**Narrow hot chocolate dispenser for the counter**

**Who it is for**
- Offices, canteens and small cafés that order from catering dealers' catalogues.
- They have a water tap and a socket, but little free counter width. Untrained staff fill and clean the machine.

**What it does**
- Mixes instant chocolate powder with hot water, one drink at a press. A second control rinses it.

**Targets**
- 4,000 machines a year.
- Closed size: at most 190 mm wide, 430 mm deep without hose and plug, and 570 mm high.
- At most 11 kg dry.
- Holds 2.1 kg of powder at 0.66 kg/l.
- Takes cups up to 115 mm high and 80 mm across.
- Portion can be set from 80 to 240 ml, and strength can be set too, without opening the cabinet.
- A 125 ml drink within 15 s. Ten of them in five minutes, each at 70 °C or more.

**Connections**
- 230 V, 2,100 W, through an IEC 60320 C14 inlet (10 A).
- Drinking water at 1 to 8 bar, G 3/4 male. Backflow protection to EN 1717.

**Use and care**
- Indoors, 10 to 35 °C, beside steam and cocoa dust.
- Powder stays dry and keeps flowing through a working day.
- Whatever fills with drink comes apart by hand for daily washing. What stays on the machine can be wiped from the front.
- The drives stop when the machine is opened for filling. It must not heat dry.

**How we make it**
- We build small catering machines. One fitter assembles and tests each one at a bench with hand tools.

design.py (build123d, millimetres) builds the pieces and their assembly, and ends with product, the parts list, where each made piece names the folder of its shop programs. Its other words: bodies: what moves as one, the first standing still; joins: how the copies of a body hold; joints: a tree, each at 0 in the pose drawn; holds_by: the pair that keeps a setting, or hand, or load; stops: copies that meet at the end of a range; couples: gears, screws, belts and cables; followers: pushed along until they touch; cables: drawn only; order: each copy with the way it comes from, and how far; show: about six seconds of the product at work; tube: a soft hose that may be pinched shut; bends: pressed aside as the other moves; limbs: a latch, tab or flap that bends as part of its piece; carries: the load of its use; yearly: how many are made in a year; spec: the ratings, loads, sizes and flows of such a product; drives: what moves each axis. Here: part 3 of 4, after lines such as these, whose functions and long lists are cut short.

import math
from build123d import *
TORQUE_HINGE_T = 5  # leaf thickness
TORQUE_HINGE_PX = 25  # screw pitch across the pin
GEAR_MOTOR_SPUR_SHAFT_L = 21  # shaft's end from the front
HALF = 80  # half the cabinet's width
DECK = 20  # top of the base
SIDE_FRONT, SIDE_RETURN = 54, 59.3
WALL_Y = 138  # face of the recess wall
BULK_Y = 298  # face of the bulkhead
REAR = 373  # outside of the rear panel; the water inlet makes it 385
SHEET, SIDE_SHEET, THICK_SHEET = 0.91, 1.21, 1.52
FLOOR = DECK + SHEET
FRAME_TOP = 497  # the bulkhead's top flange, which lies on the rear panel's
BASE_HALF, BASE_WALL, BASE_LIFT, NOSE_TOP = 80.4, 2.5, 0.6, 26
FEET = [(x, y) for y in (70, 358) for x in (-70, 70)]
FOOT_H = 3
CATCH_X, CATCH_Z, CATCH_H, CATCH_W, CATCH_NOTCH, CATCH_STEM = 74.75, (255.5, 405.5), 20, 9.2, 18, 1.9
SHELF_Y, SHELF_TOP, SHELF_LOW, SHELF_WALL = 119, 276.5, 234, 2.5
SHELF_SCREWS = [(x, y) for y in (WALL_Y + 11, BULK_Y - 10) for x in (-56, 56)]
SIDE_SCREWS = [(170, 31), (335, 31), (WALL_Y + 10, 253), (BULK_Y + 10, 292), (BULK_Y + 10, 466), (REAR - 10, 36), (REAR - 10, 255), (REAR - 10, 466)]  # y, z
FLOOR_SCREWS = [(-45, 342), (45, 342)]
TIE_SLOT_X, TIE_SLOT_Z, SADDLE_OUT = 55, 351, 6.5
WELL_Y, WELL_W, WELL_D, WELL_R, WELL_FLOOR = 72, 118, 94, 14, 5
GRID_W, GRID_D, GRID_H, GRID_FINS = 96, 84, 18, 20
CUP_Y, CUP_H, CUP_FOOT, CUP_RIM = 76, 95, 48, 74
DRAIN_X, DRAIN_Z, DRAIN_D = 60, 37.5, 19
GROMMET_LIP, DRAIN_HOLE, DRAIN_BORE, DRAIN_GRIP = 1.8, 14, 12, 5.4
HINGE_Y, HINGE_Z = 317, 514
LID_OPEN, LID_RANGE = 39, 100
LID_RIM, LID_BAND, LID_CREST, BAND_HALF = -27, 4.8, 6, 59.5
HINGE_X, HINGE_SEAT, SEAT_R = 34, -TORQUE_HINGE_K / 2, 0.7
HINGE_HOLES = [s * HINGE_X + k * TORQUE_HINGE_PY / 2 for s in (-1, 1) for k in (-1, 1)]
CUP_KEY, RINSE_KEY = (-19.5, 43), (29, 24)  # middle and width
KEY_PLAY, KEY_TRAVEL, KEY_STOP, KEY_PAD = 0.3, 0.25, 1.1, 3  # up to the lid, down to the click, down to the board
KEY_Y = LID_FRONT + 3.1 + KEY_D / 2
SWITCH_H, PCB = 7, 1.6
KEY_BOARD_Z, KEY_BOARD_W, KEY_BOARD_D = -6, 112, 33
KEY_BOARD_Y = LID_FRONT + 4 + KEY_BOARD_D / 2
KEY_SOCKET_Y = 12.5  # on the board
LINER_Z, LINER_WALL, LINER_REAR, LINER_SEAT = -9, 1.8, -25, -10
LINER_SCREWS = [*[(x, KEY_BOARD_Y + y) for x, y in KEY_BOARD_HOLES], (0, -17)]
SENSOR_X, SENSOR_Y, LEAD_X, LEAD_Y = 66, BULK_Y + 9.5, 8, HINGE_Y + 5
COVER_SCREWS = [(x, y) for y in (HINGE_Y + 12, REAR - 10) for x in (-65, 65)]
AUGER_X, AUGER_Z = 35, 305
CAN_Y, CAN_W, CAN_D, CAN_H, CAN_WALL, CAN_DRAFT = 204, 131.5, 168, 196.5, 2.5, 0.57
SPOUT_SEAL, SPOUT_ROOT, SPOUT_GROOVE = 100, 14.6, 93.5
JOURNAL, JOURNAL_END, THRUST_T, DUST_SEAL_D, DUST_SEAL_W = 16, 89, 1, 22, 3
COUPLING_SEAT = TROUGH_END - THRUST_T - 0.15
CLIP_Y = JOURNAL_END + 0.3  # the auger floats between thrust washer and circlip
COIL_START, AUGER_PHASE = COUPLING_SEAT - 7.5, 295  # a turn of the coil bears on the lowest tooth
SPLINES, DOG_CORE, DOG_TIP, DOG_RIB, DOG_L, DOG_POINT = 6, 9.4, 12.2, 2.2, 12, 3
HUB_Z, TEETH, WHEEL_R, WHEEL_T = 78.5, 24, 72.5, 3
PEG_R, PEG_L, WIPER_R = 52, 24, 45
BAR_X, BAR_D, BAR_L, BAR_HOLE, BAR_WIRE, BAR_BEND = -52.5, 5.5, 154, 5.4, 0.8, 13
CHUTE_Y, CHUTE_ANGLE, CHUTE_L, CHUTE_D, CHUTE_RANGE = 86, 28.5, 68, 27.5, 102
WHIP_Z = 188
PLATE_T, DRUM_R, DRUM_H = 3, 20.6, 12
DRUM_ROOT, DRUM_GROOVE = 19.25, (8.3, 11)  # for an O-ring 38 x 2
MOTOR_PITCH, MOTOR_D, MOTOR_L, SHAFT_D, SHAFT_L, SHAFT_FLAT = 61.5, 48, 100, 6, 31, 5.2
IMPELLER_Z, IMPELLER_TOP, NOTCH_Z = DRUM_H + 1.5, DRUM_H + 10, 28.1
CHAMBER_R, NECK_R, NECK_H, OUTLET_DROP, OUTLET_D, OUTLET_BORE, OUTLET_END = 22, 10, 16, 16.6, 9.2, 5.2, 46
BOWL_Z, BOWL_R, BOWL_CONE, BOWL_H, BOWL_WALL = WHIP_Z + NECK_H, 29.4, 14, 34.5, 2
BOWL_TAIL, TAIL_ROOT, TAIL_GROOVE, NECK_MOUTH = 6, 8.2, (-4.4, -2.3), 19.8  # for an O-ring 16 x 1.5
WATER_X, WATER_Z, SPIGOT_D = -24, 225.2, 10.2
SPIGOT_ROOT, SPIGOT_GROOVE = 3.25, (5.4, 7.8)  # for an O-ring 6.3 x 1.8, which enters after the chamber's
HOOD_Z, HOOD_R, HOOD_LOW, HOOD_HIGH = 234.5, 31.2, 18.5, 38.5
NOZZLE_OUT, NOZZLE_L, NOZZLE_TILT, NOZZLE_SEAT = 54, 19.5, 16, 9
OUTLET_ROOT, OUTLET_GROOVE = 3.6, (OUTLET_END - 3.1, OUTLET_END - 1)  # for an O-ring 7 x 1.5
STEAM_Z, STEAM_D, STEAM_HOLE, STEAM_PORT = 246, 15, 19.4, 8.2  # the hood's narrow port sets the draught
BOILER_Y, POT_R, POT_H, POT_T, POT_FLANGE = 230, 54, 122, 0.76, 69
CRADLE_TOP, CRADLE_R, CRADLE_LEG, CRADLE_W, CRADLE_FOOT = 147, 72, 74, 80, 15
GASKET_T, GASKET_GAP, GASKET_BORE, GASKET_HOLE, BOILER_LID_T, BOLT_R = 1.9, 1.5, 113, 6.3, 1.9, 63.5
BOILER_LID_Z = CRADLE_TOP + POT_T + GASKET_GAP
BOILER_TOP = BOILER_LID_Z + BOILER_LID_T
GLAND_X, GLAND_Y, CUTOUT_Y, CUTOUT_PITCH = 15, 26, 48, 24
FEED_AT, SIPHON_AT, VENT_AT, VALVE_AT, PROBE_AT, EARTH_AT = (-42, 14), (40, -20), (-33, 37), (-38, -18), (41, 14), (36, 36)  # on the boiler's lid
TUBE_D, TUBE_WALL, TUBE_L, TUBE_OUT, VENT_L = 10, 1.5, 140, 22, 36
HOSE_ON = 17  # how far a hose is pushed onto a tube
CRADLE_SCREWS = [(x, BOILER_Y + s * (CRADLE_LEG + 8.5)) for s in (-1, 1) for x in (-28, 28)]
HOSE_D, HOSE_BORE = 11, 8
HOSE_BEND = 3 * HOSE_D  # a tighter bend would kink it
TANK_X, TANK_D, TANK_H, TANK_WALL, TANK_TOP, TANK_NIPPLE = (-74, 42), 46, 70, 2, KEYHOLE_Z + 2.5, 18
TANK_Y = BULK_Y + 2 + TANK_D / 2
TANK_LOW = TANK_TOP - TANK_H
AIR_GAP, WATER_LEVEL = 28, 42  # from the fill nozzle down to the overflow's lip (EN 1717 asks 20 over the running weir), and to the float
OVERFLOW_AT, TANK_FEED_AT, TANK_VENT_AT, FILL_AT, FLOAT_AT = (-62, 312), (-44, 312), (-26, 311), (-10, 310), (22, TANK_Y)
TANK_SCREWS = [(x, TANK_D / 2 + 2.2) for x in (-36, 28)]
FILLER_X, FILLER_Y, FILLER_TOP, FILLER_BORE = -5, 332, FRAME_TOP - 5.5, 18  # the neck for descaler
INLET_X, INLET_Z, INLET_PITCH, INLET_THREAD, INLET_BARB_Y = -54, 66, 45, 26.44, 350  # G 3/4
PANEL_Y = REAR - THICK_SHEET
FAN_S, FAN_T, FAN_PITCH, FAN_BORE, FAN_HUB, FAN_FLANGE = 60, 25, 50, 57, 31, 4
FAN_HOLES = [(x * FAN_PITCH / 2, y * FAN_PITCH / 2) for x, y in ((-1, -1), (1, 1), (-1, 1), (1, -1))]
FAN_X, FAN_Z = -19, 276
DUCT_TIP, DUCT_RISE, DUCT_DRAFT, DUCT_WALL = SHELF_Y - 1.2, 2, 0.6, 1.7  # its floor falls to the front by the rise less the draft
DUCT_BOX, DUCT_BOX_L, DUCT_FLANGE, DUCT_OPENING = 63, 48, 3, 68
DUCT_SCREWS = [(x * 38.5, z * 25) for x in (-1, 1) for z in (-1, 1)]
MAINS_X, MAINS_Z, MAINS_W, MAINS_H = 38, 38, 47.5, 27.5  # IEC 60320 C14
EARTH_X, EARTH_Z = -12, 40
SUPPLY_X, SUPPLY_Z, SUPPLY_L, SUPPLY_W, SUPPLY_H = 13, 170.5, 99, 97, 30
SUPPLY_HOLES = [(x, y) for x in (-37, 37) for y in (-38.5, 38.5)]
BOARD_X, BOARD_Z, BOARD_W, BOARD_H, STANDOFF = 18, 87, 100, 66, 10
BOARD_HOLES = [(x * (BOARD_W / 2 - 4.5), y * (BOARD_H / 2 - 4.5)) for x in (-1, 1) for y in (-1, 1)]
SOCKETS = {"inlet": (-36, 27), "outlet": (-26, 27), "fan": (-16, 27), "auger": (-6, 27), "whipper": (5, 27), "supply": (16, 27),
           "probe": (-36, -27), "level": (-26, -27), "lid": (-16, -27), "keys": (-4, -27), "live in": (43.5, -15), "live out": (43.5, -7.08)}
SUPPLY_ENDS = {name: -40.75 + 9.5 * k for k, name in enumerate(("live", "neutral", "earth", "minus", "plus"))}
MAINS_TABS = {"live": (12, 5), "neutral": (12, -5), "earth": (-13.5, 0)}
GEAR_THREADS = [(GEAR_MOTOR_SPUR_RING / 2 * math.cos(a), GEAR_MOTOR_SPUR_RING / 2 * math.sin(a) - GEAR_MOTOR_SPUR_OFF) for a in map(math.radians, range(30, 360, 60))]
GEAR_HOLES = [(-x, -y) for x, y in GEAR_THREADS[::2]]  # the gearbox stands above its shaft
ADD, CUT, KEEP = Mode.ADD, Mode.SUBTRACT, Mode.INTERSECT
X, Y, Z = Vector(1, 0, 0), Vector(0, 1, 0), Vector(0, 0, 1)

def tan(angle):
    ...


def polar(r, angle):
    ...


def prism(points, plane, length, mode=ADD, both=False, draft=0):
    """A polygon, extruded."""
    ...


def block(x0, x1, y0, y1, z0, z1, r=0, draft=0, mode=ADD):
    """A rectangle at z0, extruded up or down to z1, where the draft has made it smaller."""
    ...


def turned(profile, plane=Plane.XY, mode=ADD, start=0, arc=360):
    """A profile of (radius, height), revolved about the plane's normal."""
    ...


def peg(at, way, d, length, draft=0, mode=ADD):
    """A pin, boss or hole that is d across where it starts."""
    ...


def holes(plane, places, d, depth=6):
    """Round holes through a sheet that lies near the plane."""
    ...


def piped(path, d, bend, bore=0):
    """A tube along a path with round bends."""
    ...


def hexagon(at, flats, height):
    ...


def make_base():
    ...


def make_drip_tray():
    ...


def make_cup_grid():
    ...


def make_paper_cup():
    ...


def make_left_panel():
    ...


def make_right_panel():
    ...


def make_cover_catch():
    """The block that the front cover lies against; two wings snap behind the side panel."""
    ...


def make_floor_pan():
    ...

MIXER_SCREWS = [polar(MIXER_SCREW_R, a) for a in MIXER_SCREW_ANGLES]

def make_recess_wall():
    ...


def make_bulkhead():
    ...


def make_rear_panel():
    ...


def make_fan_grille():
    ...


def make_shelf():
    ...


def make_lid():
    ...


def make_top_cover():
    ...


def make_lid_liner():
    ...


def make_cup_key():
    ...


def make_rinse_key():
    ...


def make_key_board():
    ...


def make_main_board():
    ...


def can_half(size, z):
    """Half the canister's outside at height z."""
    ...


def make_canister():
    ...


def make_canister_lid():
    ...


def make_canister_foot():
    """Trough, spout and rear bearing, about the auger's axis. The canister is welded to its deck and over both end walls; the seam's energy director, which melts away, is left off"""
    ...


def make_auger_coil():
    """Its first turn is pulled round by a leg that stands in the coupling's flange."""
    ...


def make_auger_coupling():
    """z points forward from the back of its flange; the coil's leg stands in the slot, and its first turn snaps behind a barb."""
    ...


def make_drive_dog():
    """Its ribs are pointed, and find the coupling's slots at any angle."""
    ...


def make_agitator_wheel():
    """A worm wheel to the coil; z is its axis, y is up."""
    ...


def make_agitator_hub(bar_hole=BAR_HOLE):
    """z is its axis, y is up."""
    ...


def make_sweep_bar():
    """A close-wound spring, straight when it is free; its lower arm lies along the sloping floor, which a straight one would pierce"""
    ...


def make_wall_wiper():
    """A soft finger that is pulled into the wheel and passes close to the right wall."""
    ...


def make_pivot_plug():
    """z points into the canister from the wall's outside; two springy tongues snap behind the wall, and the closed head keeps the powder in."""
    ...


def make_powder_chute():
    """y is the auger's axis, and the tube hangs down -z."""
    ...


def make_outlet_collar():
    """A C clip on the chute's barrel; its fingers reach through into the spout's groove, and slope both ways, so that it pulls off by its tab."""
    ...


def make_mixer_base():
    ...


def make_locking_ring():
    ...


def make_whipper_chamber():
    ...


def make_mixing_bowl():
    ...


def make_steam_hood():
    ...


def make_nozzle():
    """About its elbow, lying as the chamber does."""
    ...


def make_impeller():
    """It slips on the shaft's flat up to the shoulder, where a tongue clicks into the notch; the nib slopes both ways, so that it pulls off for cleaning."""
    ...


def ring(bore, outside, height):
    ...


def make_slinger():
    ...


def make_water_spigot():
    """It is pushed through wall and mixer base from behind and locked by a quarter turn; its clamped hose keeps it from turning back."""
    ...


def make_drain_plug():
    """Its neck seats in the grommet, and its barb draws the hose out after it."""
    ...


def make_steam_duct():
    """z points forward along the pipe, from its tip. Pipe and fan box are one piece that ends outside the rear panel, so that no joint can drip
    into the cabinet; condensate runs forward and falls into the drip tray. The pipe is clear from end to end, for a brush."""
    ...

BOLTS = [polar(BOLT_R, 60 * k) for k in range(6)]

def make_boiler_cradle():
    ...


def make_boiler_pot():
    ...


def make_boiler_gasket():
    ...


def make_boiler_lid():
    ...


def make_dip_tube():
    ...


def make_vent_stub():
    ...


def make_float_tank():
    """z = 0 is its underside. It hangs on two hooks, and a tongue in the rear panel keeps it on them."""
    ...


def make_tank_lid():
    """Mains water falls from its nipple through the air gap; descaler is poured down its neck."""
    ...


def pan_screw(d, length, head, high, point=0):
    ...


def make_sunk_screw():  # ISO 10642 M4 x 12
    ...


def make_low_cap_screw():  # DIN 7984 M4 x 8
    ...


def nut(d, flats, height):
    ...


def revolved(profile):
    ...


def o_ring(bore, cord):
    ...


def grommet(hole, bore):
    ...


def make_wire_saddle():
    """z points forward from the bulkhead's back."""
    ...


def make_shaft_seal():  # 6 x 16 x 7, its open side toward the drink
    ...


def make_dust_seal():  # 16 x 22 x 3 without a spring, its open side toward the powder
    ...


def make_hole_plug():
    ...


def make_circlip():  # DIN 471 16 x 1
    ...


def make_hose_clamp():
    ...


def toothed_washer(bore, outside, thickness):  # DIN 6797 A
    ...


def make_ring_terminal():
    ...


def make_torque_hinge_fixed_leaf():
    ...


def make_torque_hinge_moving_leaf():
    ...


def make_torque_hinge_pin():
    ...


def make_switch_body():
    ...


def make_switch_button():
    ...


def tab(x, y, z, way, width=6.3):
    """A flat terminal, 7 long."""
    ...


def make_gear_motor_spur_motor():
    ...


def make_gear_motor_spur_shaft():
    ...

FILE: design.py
def make_whipper_shaft():
    flat, shoulder, notch = SHAFT_FLAT - SHAFT_D / 2, SHEET + IMPELLER_Z, SHEET + NOTCH_Z
    with BuildPart() as shaft:
        turned([(0, -6), (SHAFT_D / 2, -6), (SHAFT_D / 2, SHAFT_L - 0.6), (SHAFT_D / 2 - 0.6, SHAFT_L), (0, SHAFT_L)])
        # The flat and the impeller's notch are ramped, so that the seal's lip passes them
        prism([(flat + 1, shoulder - 1.8), (flat, shoulder), (flat, notch - 1.5), (flat - 0.6, notch - 0.1), (flat - 0.6, notch + 0.3), (flat, notch + 1), (flat, SHAFT_L), (flat + 1, SHAFT_L)], Plane.YZ, 3, CUT, both=True)
    return shaft.part


def make_whipper_motor():
    r = MOTOR_D / 2
    with BuildPart() as motor:
        block(-8, 8, -37, 37, 0, -9, 6)
        turned([(0, 0), (15, 0), (15, -20), (r - 2, -20), (r, -22), (r, 2 - MOTOR_L), (r - 2, -MOTOR_L), (7, -MOTOR_L), (7, -MOTOR_L - 3), (0, -MOTOR_L - 3)])
        for x in (-8, 8):
            tab(x, 14, -MOTOR_L, -Z)
        peg((0, 0, 0), -Z, SHAFT_D + 0.06, 6.1, mode=CUT)
        for y in (-MOTOR_PITCH / 2, MOTOR_PITCH / 2):
            peg((0, y, 0), -Z, 4, 9, mode=CUT)
    return motor.part


def make_fan_frame():
    with BuildPart() as frame:
        for z in (0, FAN_T - FAN_FLANGE):
            block(-FAN_S / 2, FAN_S / 2, -FAN_S / 2, FAN_S / 2, z, z + FAN_FLANGE, 4)
        peg((0, 0, 0), Z, FAN_S - 0.4, FAN_T)
        peg((0, 0, 0), Z, FAN_BORE, FAN_T, mode=CUT)
        with BuildSketch():
            Circle(FAN_HUB / 2)
            with PolarLocations(22, 3):
                Rectangle(14.4, 3.8)
        extrude(amount=3)
        peg((0, 0, 3), Z, 8, 14)
        holes(Plane.XY.offset(FAN_T / 2), FAN_HOLES, 4.3, FAN_T)
    return frame.part


def make_fan_rotor():
    low, high, tip = 3.4, FAN_T - 0.5, FAN_BORE / 2 - 0.8
    with BuildPart() as blade:
        for r, lean in ((FAN_HUB / 2 - 4, 52), (tip + 2, 42)):
            with BuildSketch(Plane((r, 0, (low + high) / 2), (0, *polar(1, lean)), X)):
                Rectangle(18 / polar(1, lean)[1], 1.1)
        loft()
        turned([(FAN_HUB / 2 - 0.5, low), (tip, low), (tip, high), (FAN_HUB / 2 - 0.5, high)], mode=KEEP)
    with BuildPart() as rotor:
        turned([(4.05, low), (FAN_HUB / 2, low), (FAN_HUB / 2, high - 1), (FAN_HUB / 2 - 1, high), (0, high), (0, 17.1), (4.05, 17.1)])
        with PolarLocations(0, 7):
            add(blade.part)
    return rotor.part


def make_power_supply():
    l, w = SUPPLY_L / 2, SUPPLY_W / 2
    with BuildPart() as supply:
        block(-l, l - 17, -w, w, 0, SUPPLY_H)
        block(-l, l, -w, w, 0, 1.5)
        block(l - 17, l - 2, -w + 2, 3, 0, SUPPLY_H - 5)
        for y in SUPPLY_ENDS.values():
            block(l - 15, l - 2, y - 4, y + 4, SUPPLY_H - 5, 17, mode=CUT)
            peg((l - 8.5, y, 17), Z, 6.6, 2.5)
        block(l - 17, l - 7, w - 15, w - 5, 0, 4.5)
        with BuildSketch(Plane.XY.offset(SUPPLY_H)):
            with Locations((-8.5, 0)):
                with GridLocations(8, 8, 8, 10):
                    Circle(2.5)
        extrude(amount=-2, mode=CUT)
        for x, y in SUPPLY_HOLES:
            peg((x, y, 0), Z, 3, 3.6, mode=CUT)
    return supply.part


def make_mains_inlet():
    """IEC 60320 C14 with fuse drawer and two-pole switch; z points into the cabinet from the panel's outside."""
    w, h = MAINS_W / 2, MAINS_H / 2
    with BuildPart() as inlet:
        block(-w - 2, w + 2, -h - 1.8, h + 1.8, 0, -3, 2)
        block(-w + 0.1, w - 0.1, -h + 0.1, h - 0.1, 0, 24, 2.3)
        for s in (-1, 1):
            prism([(s * (h - 0.5), THICK_SHEET + 0.05), (s * (h + 0.7), THICK_SHEET + 0.05), (s * (h - 0.5), 9)], Plane.YZ, 4, both=True)
        prism([(-21.8, -12.3), (-10.2, -12.3), (-5.2, -7.3), (-5.2, 7.3), (-10.2, 12.3), (-21.8, 12.3)], Plane.XY.offset(-3), 16.5, CUT)
        for x, y in ((-15.5, -7), (-15.5, 7), (-11.5, 0)):
            block(x - 2, x + 2, y - 1, y + 1, 13.5, -1.5)
        block(-3.7, 4.3, -12, 12, -3, -3.6, 1)
        prism([(7.5, -3), (20.5, -3), (20.5, -6), (14, -4)], Plane.XZ, 9.4, both=True)
        for x, y in MAINS_TABS.values():
            tab(x, y, 24, Z, 4.8)
    return inlet.part


def barb(plane, z):
    """A nipple of 15 for hose of 8 bore."""
    turned([(0, z), (4.1, z), (4.1, z + 10), (4.5, z + 10.4), (3.9, z + 15), (0, z + 15)], plane)


def make_inlet_valve():
    """z points into the cabinet from the panel's inside."""
    out, riser = THICK_SHEET + 12, Plane((0, 0, PANEL_Y - INLET_BARB_Y), X, Y)
    with BuildPart() as valve:
        block(-14, 14, -28, 28, 0, 4, 5)
        turned([(0, -out), (INLET_THREAD / 2 - 1, -out), (INLET_THREAD / 2, 1 - out), (INLET_THREAD / 2, 0), (14, 4), (14, 30), (0, 30)])  # G 3/4 male
        block(-13, 13, -13, 13, 30, 50, 3)
        turned([(0, 0), (6.5, 0), (6.5, 20), (0, 20)], riser)
        barb(riser, 20)
        for y in (-5, 5):
            tab(13, y, 41, X)
        turned([(0, -out), (9.5, -out), (9.5, 0), (4, 6), (4, 25), (0, 25)], mode=CUT)
        peg(riser.origin, Y, 5.5, 35, mode=CUT)
        holes(Plane.XY, [(0, -INLET_PITCH / 2), (0, INLET_PITCH / 2)], 4, 8)
    return valve.part


def make_outlet_valve():
    with BuildPart() as valve:
        turned([(0, -9), (5, -9), (5, 0), (9, 0), (9, 4), (0, 4)])
        block(-10, 10, -10, 10, 4, 30, 3)
        peg((-10, 0, 17), -X, 25, 27)
        barb(Plane.XY, 30)
        for y in (-5, 5):
            block(-28, -22, y - 0.4, y + 0.4, 25, 36)
        peg((0, 0, -9), Z, 6, 54, mode=CUT)
    return valve.part


def make_element():
    """Three hairpins on a hexagon, hung from two glands with their seals; z = 0 is the underside of the boiler's lid."""
    legs, top, low = [polar(2 * GLAND_X, 60 - 60 * k) for k in range(6)], -18, 14 - POT_H
    legs[0], legs[5] = (GLAND_X, GLAND_Y), (-GLAND_X, GLAND_Y)
    path = [(*legs[0], -3)]
    for k in range(5):
        path += [(*legs[k], top if k % 2 else low), (*legs[k + 1], top if k % 2 else low)]
    with BuildPart() as element:
        piped([*path, (*legs[5], -3)], 8, 14)
        for x in (-GLAND_X, GLAND_X):
            turned([(0, -5), (9, -5), (9, 0), (6, 0), (6, 11), (3.5, 11), (3.5, 16), (0, 16)], Plane((x, GLAND_Y, 0)))
            tab(x, GLAND_Y, 16, Z)
    return element.part


def make_cutout():
    with BuildPart() as cutout:
        turned([(0, 0), (8.5, 0), (8.5, 2), (7.5, 2), (7.5, 11), (1.5, 11), (1.5, 15), (0, 15)])
        with BuildSketch(Plane.XY.offset(1.3)):
            SlotOverall(CUTOUT_PITCH + 8, 9)
            with Locations((-CUTOUT_PITCH / 2, 0), (CUTOUT_PITCH / 2, 0)):
                Circle(1.7, mode=CUT)
        extrude(amount=0.7)
        for x in (-5, 5):
            tab(x, 0, 11, Z)
    return cutout.part


def make_probe():
    with BuildPart() as probe:
        hexagon((0, 0, 0), 13, 5)
        turned([(0, -45), (2, -44), (2, -8), (4, -8), (4, 5), (3, 5), (3, 11), (0, 11)])
    return probe.part


def make_float_switch():
    """z = 0 is the underside of the tank's lid."""
    z = -WATER_LEVEL
    return revolved([(0, z - 16), (7, z - 16), (7, z - 14.5), (4, z - 14.5), (4, z - 8), (12, z - 8), (12, z + 8), (4, z + 8), (4, -4), (7, -4), (7, 0), (4, 0), (4, 10), (0, 10)])


def make_lid_sensor():
    return revolved([(0, -17), (2.8, -17), (3, -4), (3.5, -SHEET - 0.05), (3.05, -SHEET - 0.05), (3.05, 0), (4.5, 0), (4.5, 1.5), (0, 1.5)])


OUTLET_BARB = BOILER_TOP + 30
FEED, SIPHON, VENT = ((x, BOILER_Y + y) for x, y in (FEED_AT, SIPHON_AT, VENT_AT))
FILL_RISER, FILL_ARCH = (-60, 356), TANK_TOP + TANK_WALL + TANK_NIPPLE + HOSE_BEND + 0.5
DRAIN_ARCH = BOILER_TOP + TUBE_OUT + HOSE_BEND
HOSES = {
    "Feed hose": [(*TANK_FEED_AT, TANK_LOW - 1), (*TANK_FEED_AT, 245), (*FEED, 238), (*FEED, BOILER_TOP + TUBE_OUT - HOSE_ON)],
    "Fill hose": [(*FILL_AT, TANK_TOP + TANK_WALL + 1), (*FILL_AT, FILL_ARCH), (*FILL_RISER, FILL_ARCH), (*FILL_RISER, 200), (INLET_X, INLET_BARB_Y, 140), (INLET_X, INLET_BARB_Y, INLET_Z + 20)],
    "Overflow hose": [(*OVERFLOW_AT, TANK_LOW - 1), (*OVERFLOW_AT, FLOOR + 1)],
    "Vent hose": [(*TANK_VENT_AT, TANK_LOW - 1), (*TANK_VENT_AT, 228), (*VENT, 202), (*VENT, BOILER_LID_Z + VENT_L - HOSE_ON)],  # it rises all the way from the boiler's highest point
    "Outlet hose": [(VALVE_AT[0], BOILER_Y + VALVE_AT[1], OUTLET_BARB), (VALVE_AT[0], BOILER_Y + VALVE_AT[1], WATER_Z), (WATER_X, 168, WATER_Z), (WATER_X, WALL_Y + 4, WATER_Z)],
    "Drain hose": [(*SIPHON, BOILER_TOP + TUBE_OUT - HOSE_ON), (*SIPHON, DRAIN_ARCH), (69, 149, DRAIN_ARCH), (69, 149, 125),
                   (69, 275, 125), (69, 275, 58), (69, 205, 58), (DRAIN_X, 172, DRAIN_Z), (DRAIN_X, WALL_Y + SHEET + GROMMET_LIP + 0.2, DRAIN_Z)],  # the loop lets it be pulled out to a bucket
}


def hose(name):
    with BuildPart() as tube:
        piped(HOSES[name], HOSE_D, HOSE_BEND, HOSE_BORE)
    return tube.part


# ================================================================ places
def forward(x, y, z):
    """Stands a piece with its z toward the front and its y up."""
    return Plane((x, y, z), X, -Y).location


def pointing(at, way):
    return Plane(at, z_dir=way).location


def point(place, *at):
    return list((place * Pos(*at)).position)


def heading(place, *way):
    return list((place * Pos(*way)).position - place.position)


def clamp_place(name, end):
    a, b = (Vector(p) for p in HOSES[name][::end][:2])
    way = (b - a).normalized()
    ears = 90 if (a.X, a.Y) == FILL_AT else 180 if a.Y < BULK_Y and way.Z else 0  # turned to where pliers reach them
    return Plane(a + way * 5, Y if way.Z else Z, way).location * Rot(0, 0, ears)


HERE, FLIP = Location(), Rot(180, 0, 0)
COVER = Pos(0, HINGE_Y, HINGE_Z)
LID = COVER * Rot(-LID_OPEN, 0, 0)
CAN = Pos(0, CAN_Y, AUGER_Z)
AGITATOR = Plane((0, CAN_Y, AUGER_Z + HUB_Z), Y, X).location
WHEEL = AGITATOR * Pos(0, 0, AUGER_X)
AUGER = forward(AUGER_X, CAN_Y, AUGER_Z) * Rot(0, 0, AUGER_PHASE)
GEARS = forward(AUGER_X, BULK_Y + SHEET, AUGER_Z)
CHUTE = Pos(AUGER_X, CHUTE_Y, AUGER_Z) * Rot(0, CHUTE_ANGLE, 0)
MIXER = forward(0, WALL_Y, WHIP_Z)
SPIGOT = forward(WATER_X, WALL_Y, WATER_Z)
BOILER = Pos(0, BOILER_Y, BOILER_TOP)
BOILER_EARTH = BOILER * Pos(*EARTH_AT) * Rot(0, 0, 60)
UNDER_LID = Pos(0, BOILER_Y, BOILER_LID_Z)
FAN = forward(FAN_X, REAR + DUCT_FLANGE, FAN_Z)
GRILLE = FAN * Pos(0, 0, -SHEET)
DUCT = forward(0, DUCT_TIP, STEAM_Z) * Rot(DUCT_RISE, 0, 0)
SUPPLY = forward(SUPPLY_X, PANEL_Y, SUPPLY_Z)
BOARD = forward(BOARD_X, REAR - STANDOFF, BOARD_Z)
INLET = forward(INLET_X, PANEL_Y, INLET_Z)
MAINS = forward(MAINS_X, REAR, MAINS_Z)
EARTH = forward(EARTH_X, PANEL_Y, EARTH_Z)
EARTH_STACKS = (EARTH * Pos(0, 0, 1.6), BOILER_EARTH * Pos(0, 0, 2.4))  # on top of the ring terminals
OUTSIDE = Pos(0, 0, -THICK_SHEET) * FLIP  # a screw that enters through the rear panel
CLAMPS = [(name, end) for name in HOSES for end in (1, -1) if (name, end) != ("Drain hose", -1)]
HINGE = Pos(0, 0, HINGE_SEAT) * Rot(0, 0, -90)
LEAF_TOP = HINGE_SEAT + TORQUE_HINGE_T + 0.18  # the heads are a little wider than their countersinks

if __name__ == "__main__":
    side_screw, tapping, base_screw = (pan_screw(3.5, length, 6.6, 2.9, 2.8) for length in (6.5, 9.5, 13))
    mixer_screw, tank_screw, liner_screw = (pan_screw(2.9, length, 5.5, 2.4, 2.3) for length in (6.5, 9.5, 13))
    fan_screw, m3_washer, m4_washer, m4_nut = pan_screw(5, 10, 8, 2.6, 1.5), toothed_washer(3.2, 6, 0.4), toothed_washer(4.3, 8, 0.5), nut(4, 7, 3.2)
    key_pad = revolved([(0, 0), (3, 0), (2.5, -KEY_PAD), (0, -KEY_PAD)])
    m3x4, m3x6, m4x6, m4x10, sunk_screw = pan_screw(3, 4, 5.6, 2.4), pan_screw(3, 6, 5.6, 2.4), pan_screw(4, 6, 8, 3.1), pan_screw(4, 10, 8, 3.1), make_sunk_screw()
    foot = revolved([(0, 0), (5, 0), (6, FOOT_H), (2.65, FOOT_H), (2.6, 10), (2, 11), (0, 11)])
    insert = revolved([(2, 0), (2.5, 0), (2.5, -6), (2, -6)])
    clinch_nut = revolved([(2, -0.9), (2.7, -0.9), (2.7, 0), (3.95, 0), (3.95, 2), (2, 2)])
    weld_stud = revolved([(0, 0), (2.25, 0), (2.25, 1), (1.5, 1), (1.5, 8), (0, 8)])
    catch, plug, dip_tube, clamp, terminal, cap_screw = make_cover_catch(), make_pivot_plug(), make_dip_tube(), make_hose_clamp(), make_ring_terminal(), make_low_cap_screw()
    fixed_leaf, moving_leaf, hinge_pin = make_torque_hinge_fixed_leaf(), make_torque_hinge_moving_leaf(), make_torque_hinge_pin()
    switch_body, switch_button = make_switch_body(), make_switch_button()
    standoff, m3_nut, m8_nut, m12_nut = ring(3, 4.2, STANDOFF), nut(3, 5.5, 2.4), nut(8, 13, 4), nut(12, 18, 6)
    assembly = Compound(children=[
        HERE * make_base(),  # Base-1
        *[Pos(x, y, 0) * foot for x, y in FEET],  # Rubber foot
        HERE * make_drip_tray(),  # Drip tray-1
        Pos(0, WELL_Y, WELL_FLOOR) * make_cup_grid(),  # Cup grid-1
        Pos(0, CUP_Y, WELL_FLOOR + GRID_H) * make_paper_cup(),  # Paper cup-1
        HERE * make_floor_pan(),  # Floor pan-1
        *[Pos(x, y, FLOOR) * base_screw for x, y in FLOOR_SCREWS],  # Floor screw
        HERE * make_recess_wall(),  # Recess wall-1
        HERE * make_bulkhead(),  # Bulkhead-1
        HERE * make_rear_panel(),  # Rear panel-1
        HERE * make_left_panel(),  # Left panel-1
        HERE * make_right_panel(),  # Right panel-1
        *[pointing((s * HALF, y, z), s * X) * side_screw for s in (-1, 1) for y, z in SIDE_SCREWS],  # Side screw

        *[Pos(s * CATCH_X, SIDE_FRONT, z) * catch for s in (-1, 1) for z in CATCH_Z],  # Cover catch
        HERE * make_shelf(),  # Shelf-1
        *[Pos(x, y, SHELF_TOP - 3.1) * tapping for x, y in SHELF_SCREWS],  # Shelf screw
        COVER * make_top_cover(),  # Top cover-1
        *[Pos(x, y, FRAME_TOP + 2.3) * tapping for x, y in COVER_SCREWS],  # Cover screw
        Pos(FILLER_X, FILLER_Y, HINGE_Z + LID_BAND) * make_hole_plug(),  # Filler plug-1
        *[COVER * Pos(x, 0, 0) * HINGE * fixed_leaf for x in (-HINGE_X, HINGE_X)],  # Fixed leaf
        *[COVER * Pos(x, 0, 0) * HINGE * hinge_pin for x in (-HINGE_X, HINGE_X)],  # Hinge pin
        *[LID * Pos(x, 0, 0) * HINGE * moving_leaf for x in (-HINGE_X, HINGE_X)],  # Moving leaf
        *[place * Pos(x, s * TORQUE_HINGE_PX / 2, HINGE_SEAT) * insert for place, s in ((COVER, 1), (LID, -1)) for x in HINGE_HOLES],  # Hinge insert
        *[place * Pos(x, s * TORQUE_HINGE_PX / 2, LEAF_TOP) * sunk_screw for place, s in ((COVER, 1), (LID, -1)) for x in HINGE_HOLES],  # Hinge screw
        LID * make_lid(),  # Lid-1
        LID * make_lid_liner(),  # Lid liner-1
        *[LID * Pos(x, y, LINER_SEAT) * FLIP * liner_screw for x, y in LINER_SCREWS],  # Liner screw
        LID * Pos(CUP_KEY[0], KEY_Y, 0) * make_cup_key(),  # Cup key-1
        LID * Pos(RINSE_KEY[0], KEY_Y, 0) * make_rinse_key(),  # Rinse key-1
        *[LID * Pos(x, KEY_Y, KEY_BOARD_Z + PCB + SWITCH_H + KEY_PAD) * key_pad for x, _ in (CUP_KEY, RINSE_KEY)],  # Key pad
        LID * Pos(0, KEY_BOARD_Y, KEY_BOARD_Z) * make_key_board(),  # Key board-1
        *[LID * Pos(x, KEY_Y, KEY_BOARD_Z + PCB) * switch_body for x, _ in (CUP_KEY, RINSE_KEY)],  # Key switch
        *[LID * Pos(x, KEY_Y, KEY_BOARD_Z + PCB) * switch_button for x, _ in (CUP_KEY, RINSE_KEY)],  # Switch button
        LID * Pos(SENSOR_X, SENSOR_Y - HINGE_Y, -13) * revolved([(0, 0), (3, 0), (3, 3), (0, 3)]),  # Lid magnet-1
        Pos(SENSOR_X, SENSOR_Y, FRAME_TOP) * make_lid_sensor(),  # Lid sensor-1
        Pos(LEAD_X, LEAD_Y, FRAME_TOP) * grommet(8, 5),  # Lead grommet-1
        forward(TIE_SLOT_X, BULK_Y + SHEET, TIE_SLOT_Z) * make_wire_saddle(),  # Wire saddle-1
        CAN * make_canister(),  # Canister-1
        CAN * Pos(0, 0, CAN_H) * make_canister_lid(),  # Canister lid-1
        CAN * Pos(AUGER_X, 0, 0) * make_canister_foot(),  # Canister foot-1
        AUGER * Pos(0, 0, -COUPLING_SEAT) * make_auger_coupling(),  # Auger coupling-1
        AUGER * Pos(0, 0, -COIL_START) * make_auger_coil(),  # Auger coil-1
        AUGER * Pos(0, 0, -COUPLING_SEAT - THRUST_T) * ring(JOURNAL + 0.2, 23, THRUST_T),  # Thrust washer-1
        AUGER * Pos(0, 0, -JOURNAL_END) * make_dust_seal(),  # Dust seal-1
        AUGER * Pos(0, 0, -CLIP_Y - 1.05) * make_circlip(),  # Circlip-1
        GEARS * Rot(0, 0, 180) * make_gear_motor_spur_motor(),  # Auger motor-1
        GEARS * Rot(0, 0, AUGER_PHASE) * make_gear_motor_spur_shaft(),  # Auger motor shaft-1
        GEARS * Rot(0, 0, AUGER_PHASE) * Pos(0, 0, GEAR_MOTOR_SPUR_SHAFT_L - DOG_L) * make_drive_dog(),  # Drive dog-1
        *[GEARS * Pos(x, y, SHEET) * m3_washer for x, y in GEAR_HOLES],  # Gear washer
        *[GEARS * Pos(x, y, SHEET + 0.4) * m3x4 for x, y in GEAR_HOLES],  # Gear screw
        AGITATOR * make_agitator_hub(),  # Agitator hub-1
        WHEEL * make_agitator_wheel(),  # Agitator wheel-1
        WHEEL * Pos(-WIPER_R, 0, 0) * make_wall_wiper(),  # Wall wiper-1
        CAN * Pos(BAR_X, 0, HUB_Z) * make_sweep_bar(),  # Sweep bar-1
        *[CAN * pointing((s * can_half(CAN_W, HUB_Z), 0, HUB_Z), -s * X) * plug for s in (-1, 1)],  # Pivot plug
        CHUTE * make_powder_chute(),  # Powder chute-1
        CHUTE * make_outlet_collar(),  # Outlet collar-1
        AUGER * Pos(0, 0, SPOUT_SEAL) * o_ring(2 * SPOUT_ROOT, 1.5),  # Spout ring-1
        MIXER * Pos(0, 0, -SHEET) * make_whipper_motor(),  # Whipper motor-1
        MIXER * Pos(0, 0, -SHEET) * make_whipper_shaft(),  # Whipper motor shaft-1
        *[MIXER * Pos(0, s * MOTOR_PITCH / 2, 0) * cap_screw for s in (-1, 1)],  # Motor screw
        MIXER * Pos(0, 0, 0.6) * make_slinger(),  # Slinger-1
        MIXER * make_mixer_base(),  # Mixer base-1
        *[MIXER * Pos(x, y, PLATE_T) * mixer_screw for x, y in MIXER_SCREWS],  # Mixer screw
        MIXER * Pos(0, 0, DRUM_H - 7.3) * make_shaft_seal(),  # Shaft seal-1
        MIXER * Pos(0, 0, sum(DRUM_GROOVE) / 2) * o_ring(2 * DRUM_ROOT, 2),  # Chamber ring-1
        MIXER * make_impeller(),  # Impeller-1
        MIXER * make_whipper_chamber(),  # Whipper chamber-1
        MIXER * make_locking_ring(),  # Locking ring-1
        MIXER * Pos(0, -OUTLET_DROP, NOZZLE_OUT) * make_nozzle(),  # Nozzle-1
        MIXER * Pos(0, -OUTLET_DROP, sum(OUTLET_GROOVE) / 2) * o_ring(2 * OUTLET_ROOT, 1.5),  # Nozzle ring-1
        Pos(0, CHUTE_Y, BOWL_Z) * make_mixing_bowl(),  # Mixing bowl-1
        Pos(0, CHUTE_Y, BOWL_Z + sum(TAIL_GROOVE) / 2) * o_ring(2 * TAIL_ROOT, 1.5),  # Bowl ring-1
        Pos(0, CHUTE_Y, HOOD_Z) * make_steam_hood(),  # Steam hood-1
        SPIGOT * make_water_spigot(),  # Water spigot-1
        SPIGOT * Pos(0, 0, sum(SPIGOT_GROOVE) / 2) * o_ring(2 * SPIGOT_ROOT, 1.8),  # Spigot ring-1
        forward(DRAIN_X, WALL_Y, DRAIN_Z) * grommet(DRAIN_HOLE, DRAIN_BORE),  # Drain grommet-1
        forward(DRAIN_X, WALL_Y - GROMMET_LIP, DRAIN_Z) * make_drain_plug(),  # Drain plug-1
        Pos(0, BOILER_Y, 0) * make_boiler_cradle(),  # Boiler cradle-1
        *[Pos(x, y, DECK - BASE_WALL) * FLIP * tapping for x, y in CRADLE_SCREWS],  # Cradle screw
        *[Pos(x, BOILER_Y + y, CRADLE_TOP - THICK_SHEET) * FLIP * clinch_nut for x, y in BOLTS],  # Clinch nut
        Pos(0, BOILER_Y, CRADLE_TOP) * make_boiler_pot(),  # Boiler pot-1
        Pos(0, BOILER_Y, 38) * ring(2 * (POT_R + POT_T), 2 * POT_R + 14, 100),  # Boiler jacket-1
        UNDER_LID * Pos(0, 0, -(GASKET_T + GASKET_GAP) / 2) * make_boiler_gasket(),  # Boiler gasket-1
        *[UNDER_LID * Pos(x, y, -GASKET_GAP) * ring(4.3, 6, GASKET_GAP) for x, y in BOLTS],  # Gasket spacer
        UNDER_LID * make_boiler_lid(),  # Boiler lid-1
        *[BOILER * Pos(x, y, 0) * m4x10 for x, y in BOLTS],  # Boiler screw
        *[BOILER * Pos(*at, TUBE_OUT - TUBE_L) * dip_tube for at in (FEED_AT, SIPHON_AT)],  # Dip tube
        UNDER_LID * Pos(*VENT_AT) * make_vent_stub(),  # Vent stub-1
        UNDER_LID * make_element(),  # Heating element-1
        *[BOILER * Pos(x, GLAND_Y, 0) * m12_nut for x in (-GLAND_X, GLAND_X)],  # Element nut
        BOILER * Pos(*VALVE_AT) * make_outlet_valve(),  # Outlet valve-1
        UNDER_LID * Pos(*VALVE_AT, -5) * nut(10, 16, 5),  # Valve nut-1
        BOILER * Pos(*PROBE_AT) * make_probe(),  # Temperature probe-1
        UNDER_LID * Pos(*PROBE_AT, -4) * m8_nut,  # Probe nut-1
        *[BOILER * Pos(s * CUTOUT_PITCH / 2, CUTOUT_Y, 0) * weld_stud for s in (-1, 1)],  # Weld stud
        BOILER * Pos(0, CUTOUT_Y, 0) * make_cutout(),  # Thermal cut-out-1
        *[BOILER * Pos(s * CUTOUT_PITCH / 2, CUTOUT_Y, 2) * m3_nut for s in (-1, 1)],  # Cut-out nut
        Pos(0, TANK_Y, TANK_LOW) * make_float_tank(),  # Float tank-1
        Pos(0, TANK_Y, TANK_TOP) * make_tank_lid(),  # Tank lid-1
        *[Pos(x, TANK_Y + y, TANK_TOP + TANK_WALL) * tank_screw for x, y in TANK_SCREWS],  # Tank screw
        Pos(*FLOAT_AT, TANK_TOP) * make_float_switch(),  # Float switch-1
        Pos(*FLOAT_AT, TANK_TOP + TANK_WALL) * m8_nut,  # Float nut-1
        HERE * hose("Feed hose"),  # Feed hose-1
        HERE * hose("Fill hose"),  # Fill hose-1
        HERE * hose("Overflow hose"),  # Overflow hose-1
        HERE * hose("Vent hose"),  # Vent hose-1
        HERE * hose("Outlet hose"),  # Outlet hose-1
        HERE * hose("Drain hose"),  # Drain hose-1
        *[clamp_place(name, end) * clamp for name, end in CLAMPS],  # Hose clamp
        INLET * make_inlet_valve(),  # Inlet valve-1
        *[INLET * Pos(0, s * INLET_PITCH / 2, 0) * OUTSIDE * m4x6 for s in (-1, 1)],  # Valve screw
        FAN * make_fan_frame(),  # Fan frame-1
        FAN * make_fan_rotor(),  # Fan rotor-1
        GRILLE * make_fan_grille(),  # Fan grille-1
        *[GRILLE * Pos(x, y, 0) * FLIP * fan_screw for x, y in FAN_HOLES],  # Fan screw
        DUCT * make_steam_duct(),  # Steam duct-1
        *[GRILLE * Pos(x, y, 0) * FLIP * tapping for x, y in DUCT_SCREWS],  # Duct screw
        SUPPLY * make_power_supply(),  # Power supply-1
        *[SUPPLY * Pos(x, y, 0) * OUTSIDE * m3_washer for x, y in SUPPLY_HOLES],  # Supply washer
        *[SUPPLY * Pos(x, y, -0.4) * OUTSIDE * m3x4 for x, y in SUPPLY_HOLES],  # Supply screw
        BOARD * make_main_board(),  # Main board-1
        *[BOARD * Pos(x, y, -STANDOFF) * standoff for x, y in BOARD_HOLES],  # Standoff
        *[BOARD * Pos(x, y, PCB) * m3x6 for x, y in BOARD_HOLES],  # Board screw
        MAINS * make_mains_inlet(),  # Mains inlet-1
        EARTH * Pos(0, 0, -THICK_SHEET) * revolved([(0, 0), (2, 0), (2, 11.5), (1.55, 12), (0, 12)]),  # Earth stud-1
        BOILER_EARTH * revolved([(0, 0), (2.75, 0), (2.75, 1), (2, 1), (2, 8), (0, 8)]),  # Boiler earth stud-1
        BOILER_EARTH * ring(6.4, 12, 1.6),  # Earth seat-1
        *[place * terminal for place in (EARTH, EARTH * Pos(0, 0, 0.8) * Rot(0, 0, 180), BOILER_EARTH * Pos(0, 0, 1.6))],  # Earth terminal
        *[place * m4_washer for place in EARTH_STACKS],  # Toothed washer
        *[place * Pos(0, 0, 0.5) * m4_nut for place in EARTH_STACKS],  # Earth nut
    ])


# ================================================================ product
def copies(name, *numbers):
    """Copies 1 to n of a piece, or those from one number to another."""
    first, last = (1, *numbers)[-2:]
    return [f"{name}-{k}" for k in range(first, last + 1)]


def made(name, material, finish, **more):
    return {name: {"folder": name.lower().replace(" ", "_"), "material": material, "finish": finish, **more}}


FOOD_RUBBER = {"material": "silicone", "finish": "black rubber"}


def bought(name, what, material=None, finish=None, grams=None, **more):
    return {name: {"bought": what, **{k: v for k, v in (("material", material), ("finish", finish), ("grams", grams)) if v}, **more}}


def thread(male, d, pitch, x, y, z0, z1):
    return {"male": male, "d": d, "pitch": pitch, "from": [x, y, z0], "to": [x, y, z1]}


def put(names, way=None, travel=30, **more):
    step = {"put": [names] if isinstance(names, str) else names, **more}
    return {**step, "from": list(way), "travel": travel} if way else step


def group(name, *steps):
    return {"group": name, "steps": list(steps)}


def wire(d, colour, *corners, in_lid=0):
    """A lead along corners, each rounded; the first few lie in the lid."""
    p = [Vector(c) for c in corners]
    through = [(p[0], p[1] - p[0], 0)]
    for k in range(1, len(p) - 1):
        before, after = p[k] - p[k - 1], p[k + 1] - p[k]
        cut = min((3.6 * d + 2) * max(tan(before.get_angle(after) / 2), 0.5), before.length * (0.9 if k == 1 else 0.48), after.length * (0.9 if k == len(p) - 2 else 0.48))
        through += [(p[k] - before.normalized() * cut, before, k), (p[k] + after.normalized() * cut, after, k)]
    through.append((p[-1], p[-1] - p[-2], len(p)))
    return {"d": d, "finish": f"{colour} plastic", "through": [["lid" if k < in_lid else "frame", list(at), list(way.normalized())] for at, way, k in through]}


def socket(name, y=None):
    """A socket of the main board, or the point in front of it at depth y."""
    x, _, z = point(BOARD, *SOCKETS[name], 0)
    return x, y or REAR - STANDOFF - PCB, z


def pair(name, lane, corners, spread):
    """Two leads from a socket of the main board; they spread at the far end to reach two terminals."""
    path = [socket(name), socket(name, lane), *corners]
    shifts = [X * 1.25, Vector(1.25, 1, 0), *[Vector(1, 1, 1)] * (len(path) - 4), Vector(spread), Vector(spread)]
    return [wire(1.5, colour, *[Vector(p) + shift * s for p, shift in zip(path, shifts)]) for s, colour in ((1, "red"), (-1, "black"))]


def mains_tab(name, out=0):
    return point(MAINS, *MAINS_TABS[name], 31 + out)


def supply_end(name, out=0):
    return point(SUPPLY, SUPPLY_L / 2 - 5.3 + out, SUPPLY_ENDS[name], 18.6)


def saddled(x, y):
    """Two corners of a lead that rises through the wire saddle, off its middle by x and y."""
    return [(TIE_SLOT_X + x, BULK_Y + SHEET + SADDLE_OUT + y, TIE_SLOT_Z + z) for z in (-14, 14)]


def on_boiler(x, y, z):
    return point(BOILER, x, y, z)


BLACK, GREY, ORANGE, WHITE = "#171717 plastic", "#606064 plastic", "#f7a540 plastic", "#f2f2f2 plastic"
POM, STAINLESS, GALVANISED, BRIGHT = "acetal (POM)", "stainless steel 304", "galvanised steel DX51D", "stainless steel"
TORQUE_HINGE, SWITCH = "torque hinge 40 x 40, left, 0.8 N m, for M4", "tactile switch 6 x 6 x 7, surface mount, 5 N"
GEAR_MOTOR, WHIPPER_MOTOR = "gear motor 37 mm, 24 V, 100 rpm, 0.35 N m", "DC whipper motor 48 mm, 24 V 1.7 A, 9000 rpm, 0.03 N m"
AXIAL_FAN = "brushless fan motor with impeller 60 x 25, 24 V 2 W, 38 m3/h"
UP, DOWN, FRONT, BACK, LEFT, RIGHT = (0, 0, 1), (0, 0, -1), (0, -1, 0), (0, 1, 0), (-1, 0, 0), (1, 0, 0)
LID_UP, LID_DOWN = heading(LID, *UP), heading(LID, *DOWN)
LID_SHUT, LID_WIDE = -LID_OPEN, LID_RANGE - LID_OPEN
KEYS = (("cup key", "Cup key-1", CUP_KEY[0], 1), ("rinse key", "Rinse key-1", RINSE_KEY[0], 2))
CLAMP_HOSES = [(f"Hose clamp-{k + 1}", f"{name}-1") for k, (name, _) in enumerate(CLAMPS)]
TAB_TOP = 23 - BOILER_LID_T
KEY_LEAD = [point(LID, LEAD_X, KEY_BOARD_Y + KEY_SOCKET_Y, -3.6), point(LID, LEAD_X, -200, -4), point(LID, LEAD_X, -24, -4), (LEAD_X, LEAD_Y, FRAME_TOP + 7), (LEAD_X, LEAD_Y, 455), (56, 320, 450),
            *saddled(1.2, 1.6)[::-1], (66, 322, 290), (64, 334, 230), (46, 334, 100), socket("keys", 336), socket("keys")]
KEY_TWIST = [*[X] * (len(KEY_LEAD) - 3), Y, -2 * X, -2 * X]  # half a turn, so that pin 1 meets pin 1; the main board's socket has twice the pitch
SENSOR_LEAD = [socket("lid"), socket("lid", 334), (44, 320, 80), (66, 316, 230), (66, 314, 290), *saddled(1.2, -1.6), (SENSOR_X, SENSOR_Y, 440), (SENSOR_X, SENSOR_Y, FRAME_TOP - 17)]

product = {
    "name": "Hot chocolate dispenser",
    "yearly": 4000,
    "pieces": {
        **made("Base", "ABS V0", BLACK),
        **made("Drip tray", "PP", BLACK),
        **made("Cup grid", "PP", BLACK),
        **made("Floor pan", GALVANISED, "zinc steel"),
        **made("Recess wall", GALVANISED, "#66686a paint"),
        **made("Bulkhead", STAINLESS, BRIGHT),
        **made("Rear panel", GALVANISED, "zinc steel"),
        **made("Left panel", GALVANISED, "#7f8284 paint"),
        **made("Right panel", GALVANISED, "#7f8284 paint"),
        **made("Cover catch", POM, "#2e2e30 plastic"),
        **made("Shelf", "ABS", BLACK),
        **made("Top cover", "ABS", BLACK),
        **made("Lid", "ABS", BLACK),
        **made("Lid liner", "ABS", BLACK),
        **made("Cup key", "ABS", WHITE),
        **made("Rinse key", "ABS", WHITE),
        **made("Key board", "FR4", "green plastic"),
        **made("Main board", "FR4", "green plastic"),
        **made("Canister", "copolyester", "clear"),
        **made("Canister lid", "copolyester", "clear"),
        **made("Canister foot", "copolyester", GREY),
        **made("Auger coupling", POM, GREY),
        **made("Auger coil", STAINLESS, BRIGHT),
        **made("Drive dog", "zinc", "zinc"),
        **made("Agitator hub", POM, "#4c4c50 plastic"),
        **made("Agitator wheel", POM, GREY),
        **made("Wall wiper", "silicone", ORANGE),
        **made("Pivot plug", POM, GREY),
        **made("Powder chute", "PP", "#707074 plastic"),
        **made("Outlet collar", POM, ORANGE),
        **made("Slinger", "silicone", "red rubber"),
        **made("Mixer base", POM, "#707074 plastic"),
        **made("Impeller", POM, WHITE),
        **made("Whipper chamber", "PP", GREY),
        **made("Locking ring", POM, ORANGE),
        **made("Nozzle", "PP", BLACK),
        **made("Mixing bowl", "PP", GREY),
        **made("Steam hood", "PP", "#505056 plastic"),
        **made("Water spigot", "PP", GREY),
        **made("Drain plug", "PP", "#8e8e90 plastic"),
        **made("Steam duct", "PP", BLACK),
        **made("Fan grille", STAINLESS, BRIGHT),
        **made("Boiler cradle", GALVANISED, "zinc steel"),
        **made("Boiler pot", STAINLESS, BRIGHT),
        **made("Boiler gasket", "silicone", "red rubber"),
        **made("Boiler lid", STAINLESS, BRIGHT),
        **made("Dip tube", STAINLESS, BRIGHT),
        **made("Vent stub", STAINLESS, BRIGHT),
        **made("Float tank", "PP", WHITE),
        **made("Tank lid", "PP", WHITE),
        **{name: {"bought": "TAPPING 3.5x9.5"} for name in ("Shelf screw", "Cover screw", "Cradle screw", "Duct screw")},
        **{name: {"bought": "toothed lock washer DIN 6797 A 3.2", "material": "spring steel", "finish": "zinc steel", "grams": 0.05} for name in ("Gear washer", "Supply washer")},
        **{name: {"bought": "ISO7045 M3x4"} for name in ("Gear screw", "Supply screw")},
        **{name: {"bought": "ISO4035 M8x1.25 A4"} for name in ("Probe nut", "Float nut")},
        **bought("Floor screw", "TAPPING 3.5x13"),
        **bought("Side screw", "TAPPING 3.5x6.5"),
        **bought("Mixer screw", "TAPPING 2.9x6.5 A2"),
        **bought("Motor screw", "low head cap screw DIN 7984 M4 x 8, A2", STAINLESS, BRIGHT, 1.5, threads=[thread(True, 4, 0.7, 0, 0, 0, -8)]),
        **bought("Hinge screw", "ISO10642 M4x12 A2"),
        **bought("Fan screw", "self-tapping fan screw 5 x 10", "steel", "zinc steel", 2, threads=[thread(True, 5, -1.6, 0, 0, 0, -10)]),
        **bought("Liner screw", "TAPPING 2.9x13"),
        **bought("Tank screw", "TAPPING 2.9x9.5"),
        **bought("Key pad", "FOOT 6x3"),
        **bought("Board screw", "ISO7045 M3x6"),
        **bought("Valve screw", "ISO7045 M4x6 A2"),
        **bought("Boiler screw", "ISO7045 M4x10 A2"),
        **bought("Hinge insert", "INSERT M4x6"),
        **bought("Clinch nut", "CLINCH M4"),
        **bought("Standoff", "STANDOFF M3x10"),
        **bought("Earth stud", "STUD M4x12"),
        **bought("Earth seat", "ISO7089 M6 A2"),
        **bought("Earth nut", "ISO4032 M4"),
        **bought("Cut-out nut", "ISO4032 M3"),
        **bought("Element nut", "ISO4035 M12x1.5"),
        **bought("Valve nut", "ISO4035 M10x1 A4"),
        **bought("Lid magnet", "MAGNET 6x3"),
        **bought("Thrust washer", "PTFE thrust washer 16.2 x 23 x 1", "PTFE", "white plastic", 0.45),
        **bought("Dust seal", "rotary shaft seal 16 x 22 x 3, single lip without spring, FKM", "rubber FKM", "black rubber", 0.6),
        **bought("Sweep bar", f"close-wound spring {BAR_D} x {BAR_L}, wire {BAR_WIRE}, stainless", "stainless spring steel 301", "#606064 paint", 11.3, flexible=True),
        **bought("Filler plug", "hole plug 12 mm, flat head 15.5, panel 0.8 to 3.2", "pa66", "black plastic", 0.64),
        **bought("Spout ring", "ORING 29x1.5", **FOOD_RUBBER),
        **bought("Chamber ring", "ORING 38x2", **FOOD_RUBBER),
        **bought("Bowl ring", "ORING 16x1.5", **FOOD_RUBBER),
        **bought("Nozzle ring", "ORING 7x1.5", **FOOD_RUBBER),
        **bought("Spigot ring", "ORING 6.3x1.8", **FOOD_RUBBER),
        **bought("Rubber foot", "push-in rubber foot 12 x 3, stem 5", "rubber", "black rubber", 0.6),
        **bought("Paper cup", "paper cup 200 ml", "card", "white paint", 6, prop=True),
        **bought("Fixed leaf", TORQUE_HINGE, "zinc die-cast", "black paint", 32.5),
        **bought("Moving leaf", TORQUE_HINGE, "zinc die-cast", "black paint", 26.6),
        **bought("Hinge pin", TORQUE_HINGE, "stainless steel 303", BRIGHT, 6),
        **bought("Key switch", SWITCH, "PA6", "black plastic", 0.25),
        **bought("Switch button", SWITCH, POM, "grey plastic", 0.03),
        **bought("Lid sensor", "Hall switch sensor 6 x 17, snap-in, 5 V 5 mA, on at 30 mT, off at 20 mT", "PA6", "black plastic", 2),
        **bought("Wire saddle", "snap-in wire saddle, 9 bore, nylon", "PA6", "black plastic", 0.5),
        **bought("Drain grommet", "rubber grommet 14 x 12 x 1", "rubber", "black rubber", 0.8),
        **bought("Gasket spacer", "spacer ring 4.3 x 6 x 1.5, stainless", STAINLESS, BRIGHT, 0.16),
        **bought("Boiler earth stud", "weld stud M4 x 8, ISO 13918 PT, stainless", STAINLESS, BRIGHT, 0.8, threads=[thread(True, 4, 0.7, 0, 0, 2, 8)]),
        **bought("Lead grommet", "rubber grommet 8 x 5 x 1", "rubber", "black rubber", 0.5),
        **bought("Circlip", "shaft circlip DIN 471 16 x 1, stainless", "stainless spring steel 301", BRIGHT, 0.76),
        **bought("Shaft seal", "rotary shaft seal 6 x 16 x 7, type A, FKM", "rubber FKM", "black rubber", 2.7),
        **bought("Auger motor", GEAR_MOTOR, "steel", "zinc steel", 158, threads=[thread(False, 3, 0.5, x, y, 0, -3) for x, y in GEAR_THREADS]),
        **bought("Auger motor shaft", GEAR_MOTOR, "steel", BRIGHT, 7),
        **bought("Whipper motor", WHIPPER_MOTOR, "steel", "zinc steel", 540, threads=[thread(False, 4, 0.7, 0, s * MOTOR_PITCH / 2, 0, -9) for s in (-1, 1)]),
        **bought("Whipper motor shaft", WHIPPER_MOTOR, STAINLESS, BRIGHT, 8),
        **bought("Fan frame", AXIAL_FAN, "PBT-GF30", "black plastic", 37.7),
        **bought("Fan rotor", AXIAL_FAN, "PBT-GF30", "dark grey plastic", 26),
        **bought("Power supply", "enclosed power supply 230 V to 24 V 3.2 A, 76 W, 99 x 97 x 30, fused", "aluminium", "aluminium", 260, threads=[thread(False, 3, 0.5, x, y, 0, 3.6) for x, y in SUPPLY_HOLES]),
        **bought("Mains inlet", "IEC C14 mains inlet with two-pole switch and fuse, 250 V 10 A, snap-in for 1.5 mm", "PA6", "black plastic", 28),
        **bought("Earth terminal", "crimp ring terminal M4, 1.5-2.5 mm2", "copper", "tin", 0.8),
        **bought("Toothed washer", "toothed lock washer DIN 6797 A 4.3", "spring steel", "zinc steel", 0.1),
        **bought("Weld stud", "weld stud M3 x 8, ISO 13918 PT, stainless", STAINLESS, BRIGHT, 0.43, threads=[thread(True, 3, 0.5, 0, 0, 2, 8)]),
        **bought("Inlet valve", "water inlet solenoid valve G3/4, 24 V 6 W, 10 bar, 1 l/min", "PA6-GF30", "light grey plastic", 105,
                 threads=[thread(True, INLET_THREAD, 1.814, 0, 0, -THICK_SHEET - 2, -THICK_SHEET - 12), *[thread(False, 4, 0.7, 0, s * INLET_PITCH / 2, 0, 4) for s in (-1, 1)]]),
        **bought("Outlet valve", "hot water dispense solenoid valve M10x1 with seal, 24 V 6 W, 120 C", "PPSU", "dark grey plastic", 95, threads=[thread(True, 10, 1, 0, 0, 0, -9)]),
        **bought("Heating element", "tubular immersion heating element 230 V 2000 W, M12 glands with seals", "stainless steel 316", BRIGHT, 210,
                 threads=[thread(True, 12, 1.5, x, GLAND_Y, 0, 11) for x in (-GLAND_X, GLAND_X)]),
        **bought("Thermal cut-out", "bimetal thermal cut-out 95 C, hand reset, 250 V 16 A", "bakelite", "black plastic", 6),
        **bought("Temperature probe", "NTC thermostat sensor 10k, M8 with seal", STAINLESS, BRIGHT, 14, threads=[thread(True, 8, 1.25, 0, 0, 0, -8)]),
        **bought("Float switch", "float switch M8, 24 V 0.5 A", "PP", "white plastic", 9, threads=[thread(True, 8, 1.25, 0, 0, 0, 10)]),
        **bought("Boiler jacket", "self-adhesive EPDM foam insulation 6 x 100, 150 C", "foam", "black rubber", 16),
        **bought("Hose clamp", "spring band hose clamp 11, DIN 3021, 6 x 0.7", "spring steel", "zinc steel", 1.5, flexible=True),
        **{name: {"bought": "silicone hose 8 x 11, food grade", "material": "silicone", "finish": "#e4e4de rubber", "tube": HOSE_D,
                  "grams": round(0.052 * sum(math.dist(a, b) for a, b in zip(path, path[1:])))} for name, path in HOSES.items()},
    },
    "bodies": {
        "frame": ["Base-1"],
        "lid": ["Lid-1", "Lid liner-1", "Key board-1", "Lid magnet-1", *copies("Moving leaf", 2), *copies("Hinge insert", 5, 8), *copies("Hinge screw", 5, 8), *copies("Liner screw", 4), *copies("Key switch", 2)],
        **{name: [cap, f"Key pad-{k}", f"Switch button-{k}"] for name, cap, _, k in KEYS},
        "auger": ["Auger motor shaft-1", "Drive dog-1", "Auger coupling-1", "Auger coil-1", "Thrust washer-1", "Circlip-1"],
        "agitator": ["Agitator hub-1", "Agitator wheel-1", "Wall wiper-1", "Sweep bar-1"],
        "chute": ["Powder chute-1", "Outlet collar-1"],
        "whipper": ["Whipper motor shaft-1", "Impeller-1", "Slinger-1"],
        "locking ring": ["Locking ring-1"],
        "fan": ["Fan rotor-1"],
    },
    "joins": [
        *[[foot, "Base-1", "press"] for foot in copies("Rubber foot", 4)],
        ["Drip tray-1", "Base-1", "rests"], ["Cup grid-1", "Drip tray-1", "rests"], ["Paper cup-1", "Cup grid-1", "rests"],
        *[[f"Cover catch-{k}", "Left panel-1" if k < 3 else "Right panel-1", "snap"] for k in (1, 2, 3, 4)],
        *[[f"Hinge insert-{k}", "Top cover-1" if k < 5 else "Lid-1", "press"] for k in range(1, 9)],  # melted in hot, so that the plastic flows into their knurls
        ["Lid magnet-1", "Lid-1", "glue"],
        *[[f"Key pad-{k}", cap, "glue"] for _, cap, _, k in KEYS],
        *[[switch, "Key board-1", "solder"] for switch in copies("Key switch", 2)],
        ["Lid sensor-1", "Bulkhead-1", "snap"], ["Lead grommet-1", "Bulkhead-1", "snap"], ["Wire saddle-1", "Bulkhead-1", "snap"], ["Drain grommet-1", "Recess wall-1", "snap"],
        ["Filler plug-1", "Top cover-1", "snap"], ["Drain plug-1", "Drain grommet-1", "press"],
        ["Canister-1", "Canister foot-1", "weld"],  # by ultrasound
        ["Dust seal-1", "Canister foot-1", "press"],
        ["Canister foot-1", "Shelf-1", "rests"], ["Canister lid-1", "Canister-1", "rests"],
        *[[plug, "Canister-1", "snap"] for plug in copies("Pivot plug", 2)],
        ["Drive dog-1", "Auger motor shaft-1", "glue"],  # retaining compound; the flat takes the torque
        ["Auger coil-1", "Auger coupling-1", "snap"], ["Circlip-1", "Auger coupling-1", "snap"],
        ["Agitator wheel-1", "Agitator hub-1", "snap"], ["Wall wiper-1", "Agitator wheel-1", "snap"],
        ["Sweep bar-1", "Agitator hub-1", "press"],  # twisted in, so that its coils bite like a thread
        ["Outlet collar-1", "Powder chute-1", "snap"],
        ["Impeller-1", "Whipper motor shaft-1", "snap"], ["Slinger-1", "Whipper motor shaft-1", "press"], ["Shaft seal-1", "Mixer base-1", "press"],
        # Chamber and bowl are pushed on over their O-rings by hand and come off for washing; the locking ring holds the chamber
        ["Chamber ring-1", "Mixer base-1", "press"], ["Whipper chamber-1", "Chamber ring-1", "press"], ["Nozzle-1", "Whipper chamber-1", "snap"],
        ["Nozzle ring-1", "Whipper chamber-1", "press"], ["Bowl ring-1", "Mixing bowl-1", "press"], ["Bowl ring-1", "Whipper chamber-1", "press"],
        ["Steam hood-1", "Mixing bowl-1", "rests"],
        *[[clinch, "Boiler cradle-1", "press"] for clinch in copies("Clinch nut", 6)],
        ["Boiler jacket-1", "Boiler pot-1", "glue"],
        *[[piece, "Boiler lid-1", "weld"] for piece in copies("Dip tube", 2) + copies("Weld stud", 2) + ["Vent stub-1", "Boiler earth stud-1"]],
        ["Float tank-1", "Bulkhead-1", "rests"],  # on two hooks, which its tongue in the rear panel locks
        *[[piece, "Rear panel-1", "press"] for piece in [*copies("Standoff", 4), "Earth stud-1"]], ["Mains inlet-1", "Rear panel-1", "snap"],
        # The hoses are stretched over their nipples by hand
        *[[f"{name} hose-1", end, "press"] for name, ends in (("Feed", ("Float tank-1", "Dip tube-1")), ("Fill", ("Tank lid-1", "Inlet valve-1")), ("Overflow", ("Float tank-1", "Base-1")), ("Vent", ("Float tank-1", "Vent stub-1")),
                                                              ("Outlet", ("Outlet valve-1", "Water spigot-1")), ("Drain", ("Dip tube-2", "Drain plug-1"))) for end in ends],
        *[[clamp, tube, "clamp"] for clamp, tube in CLAMP_HOSES],
    ],
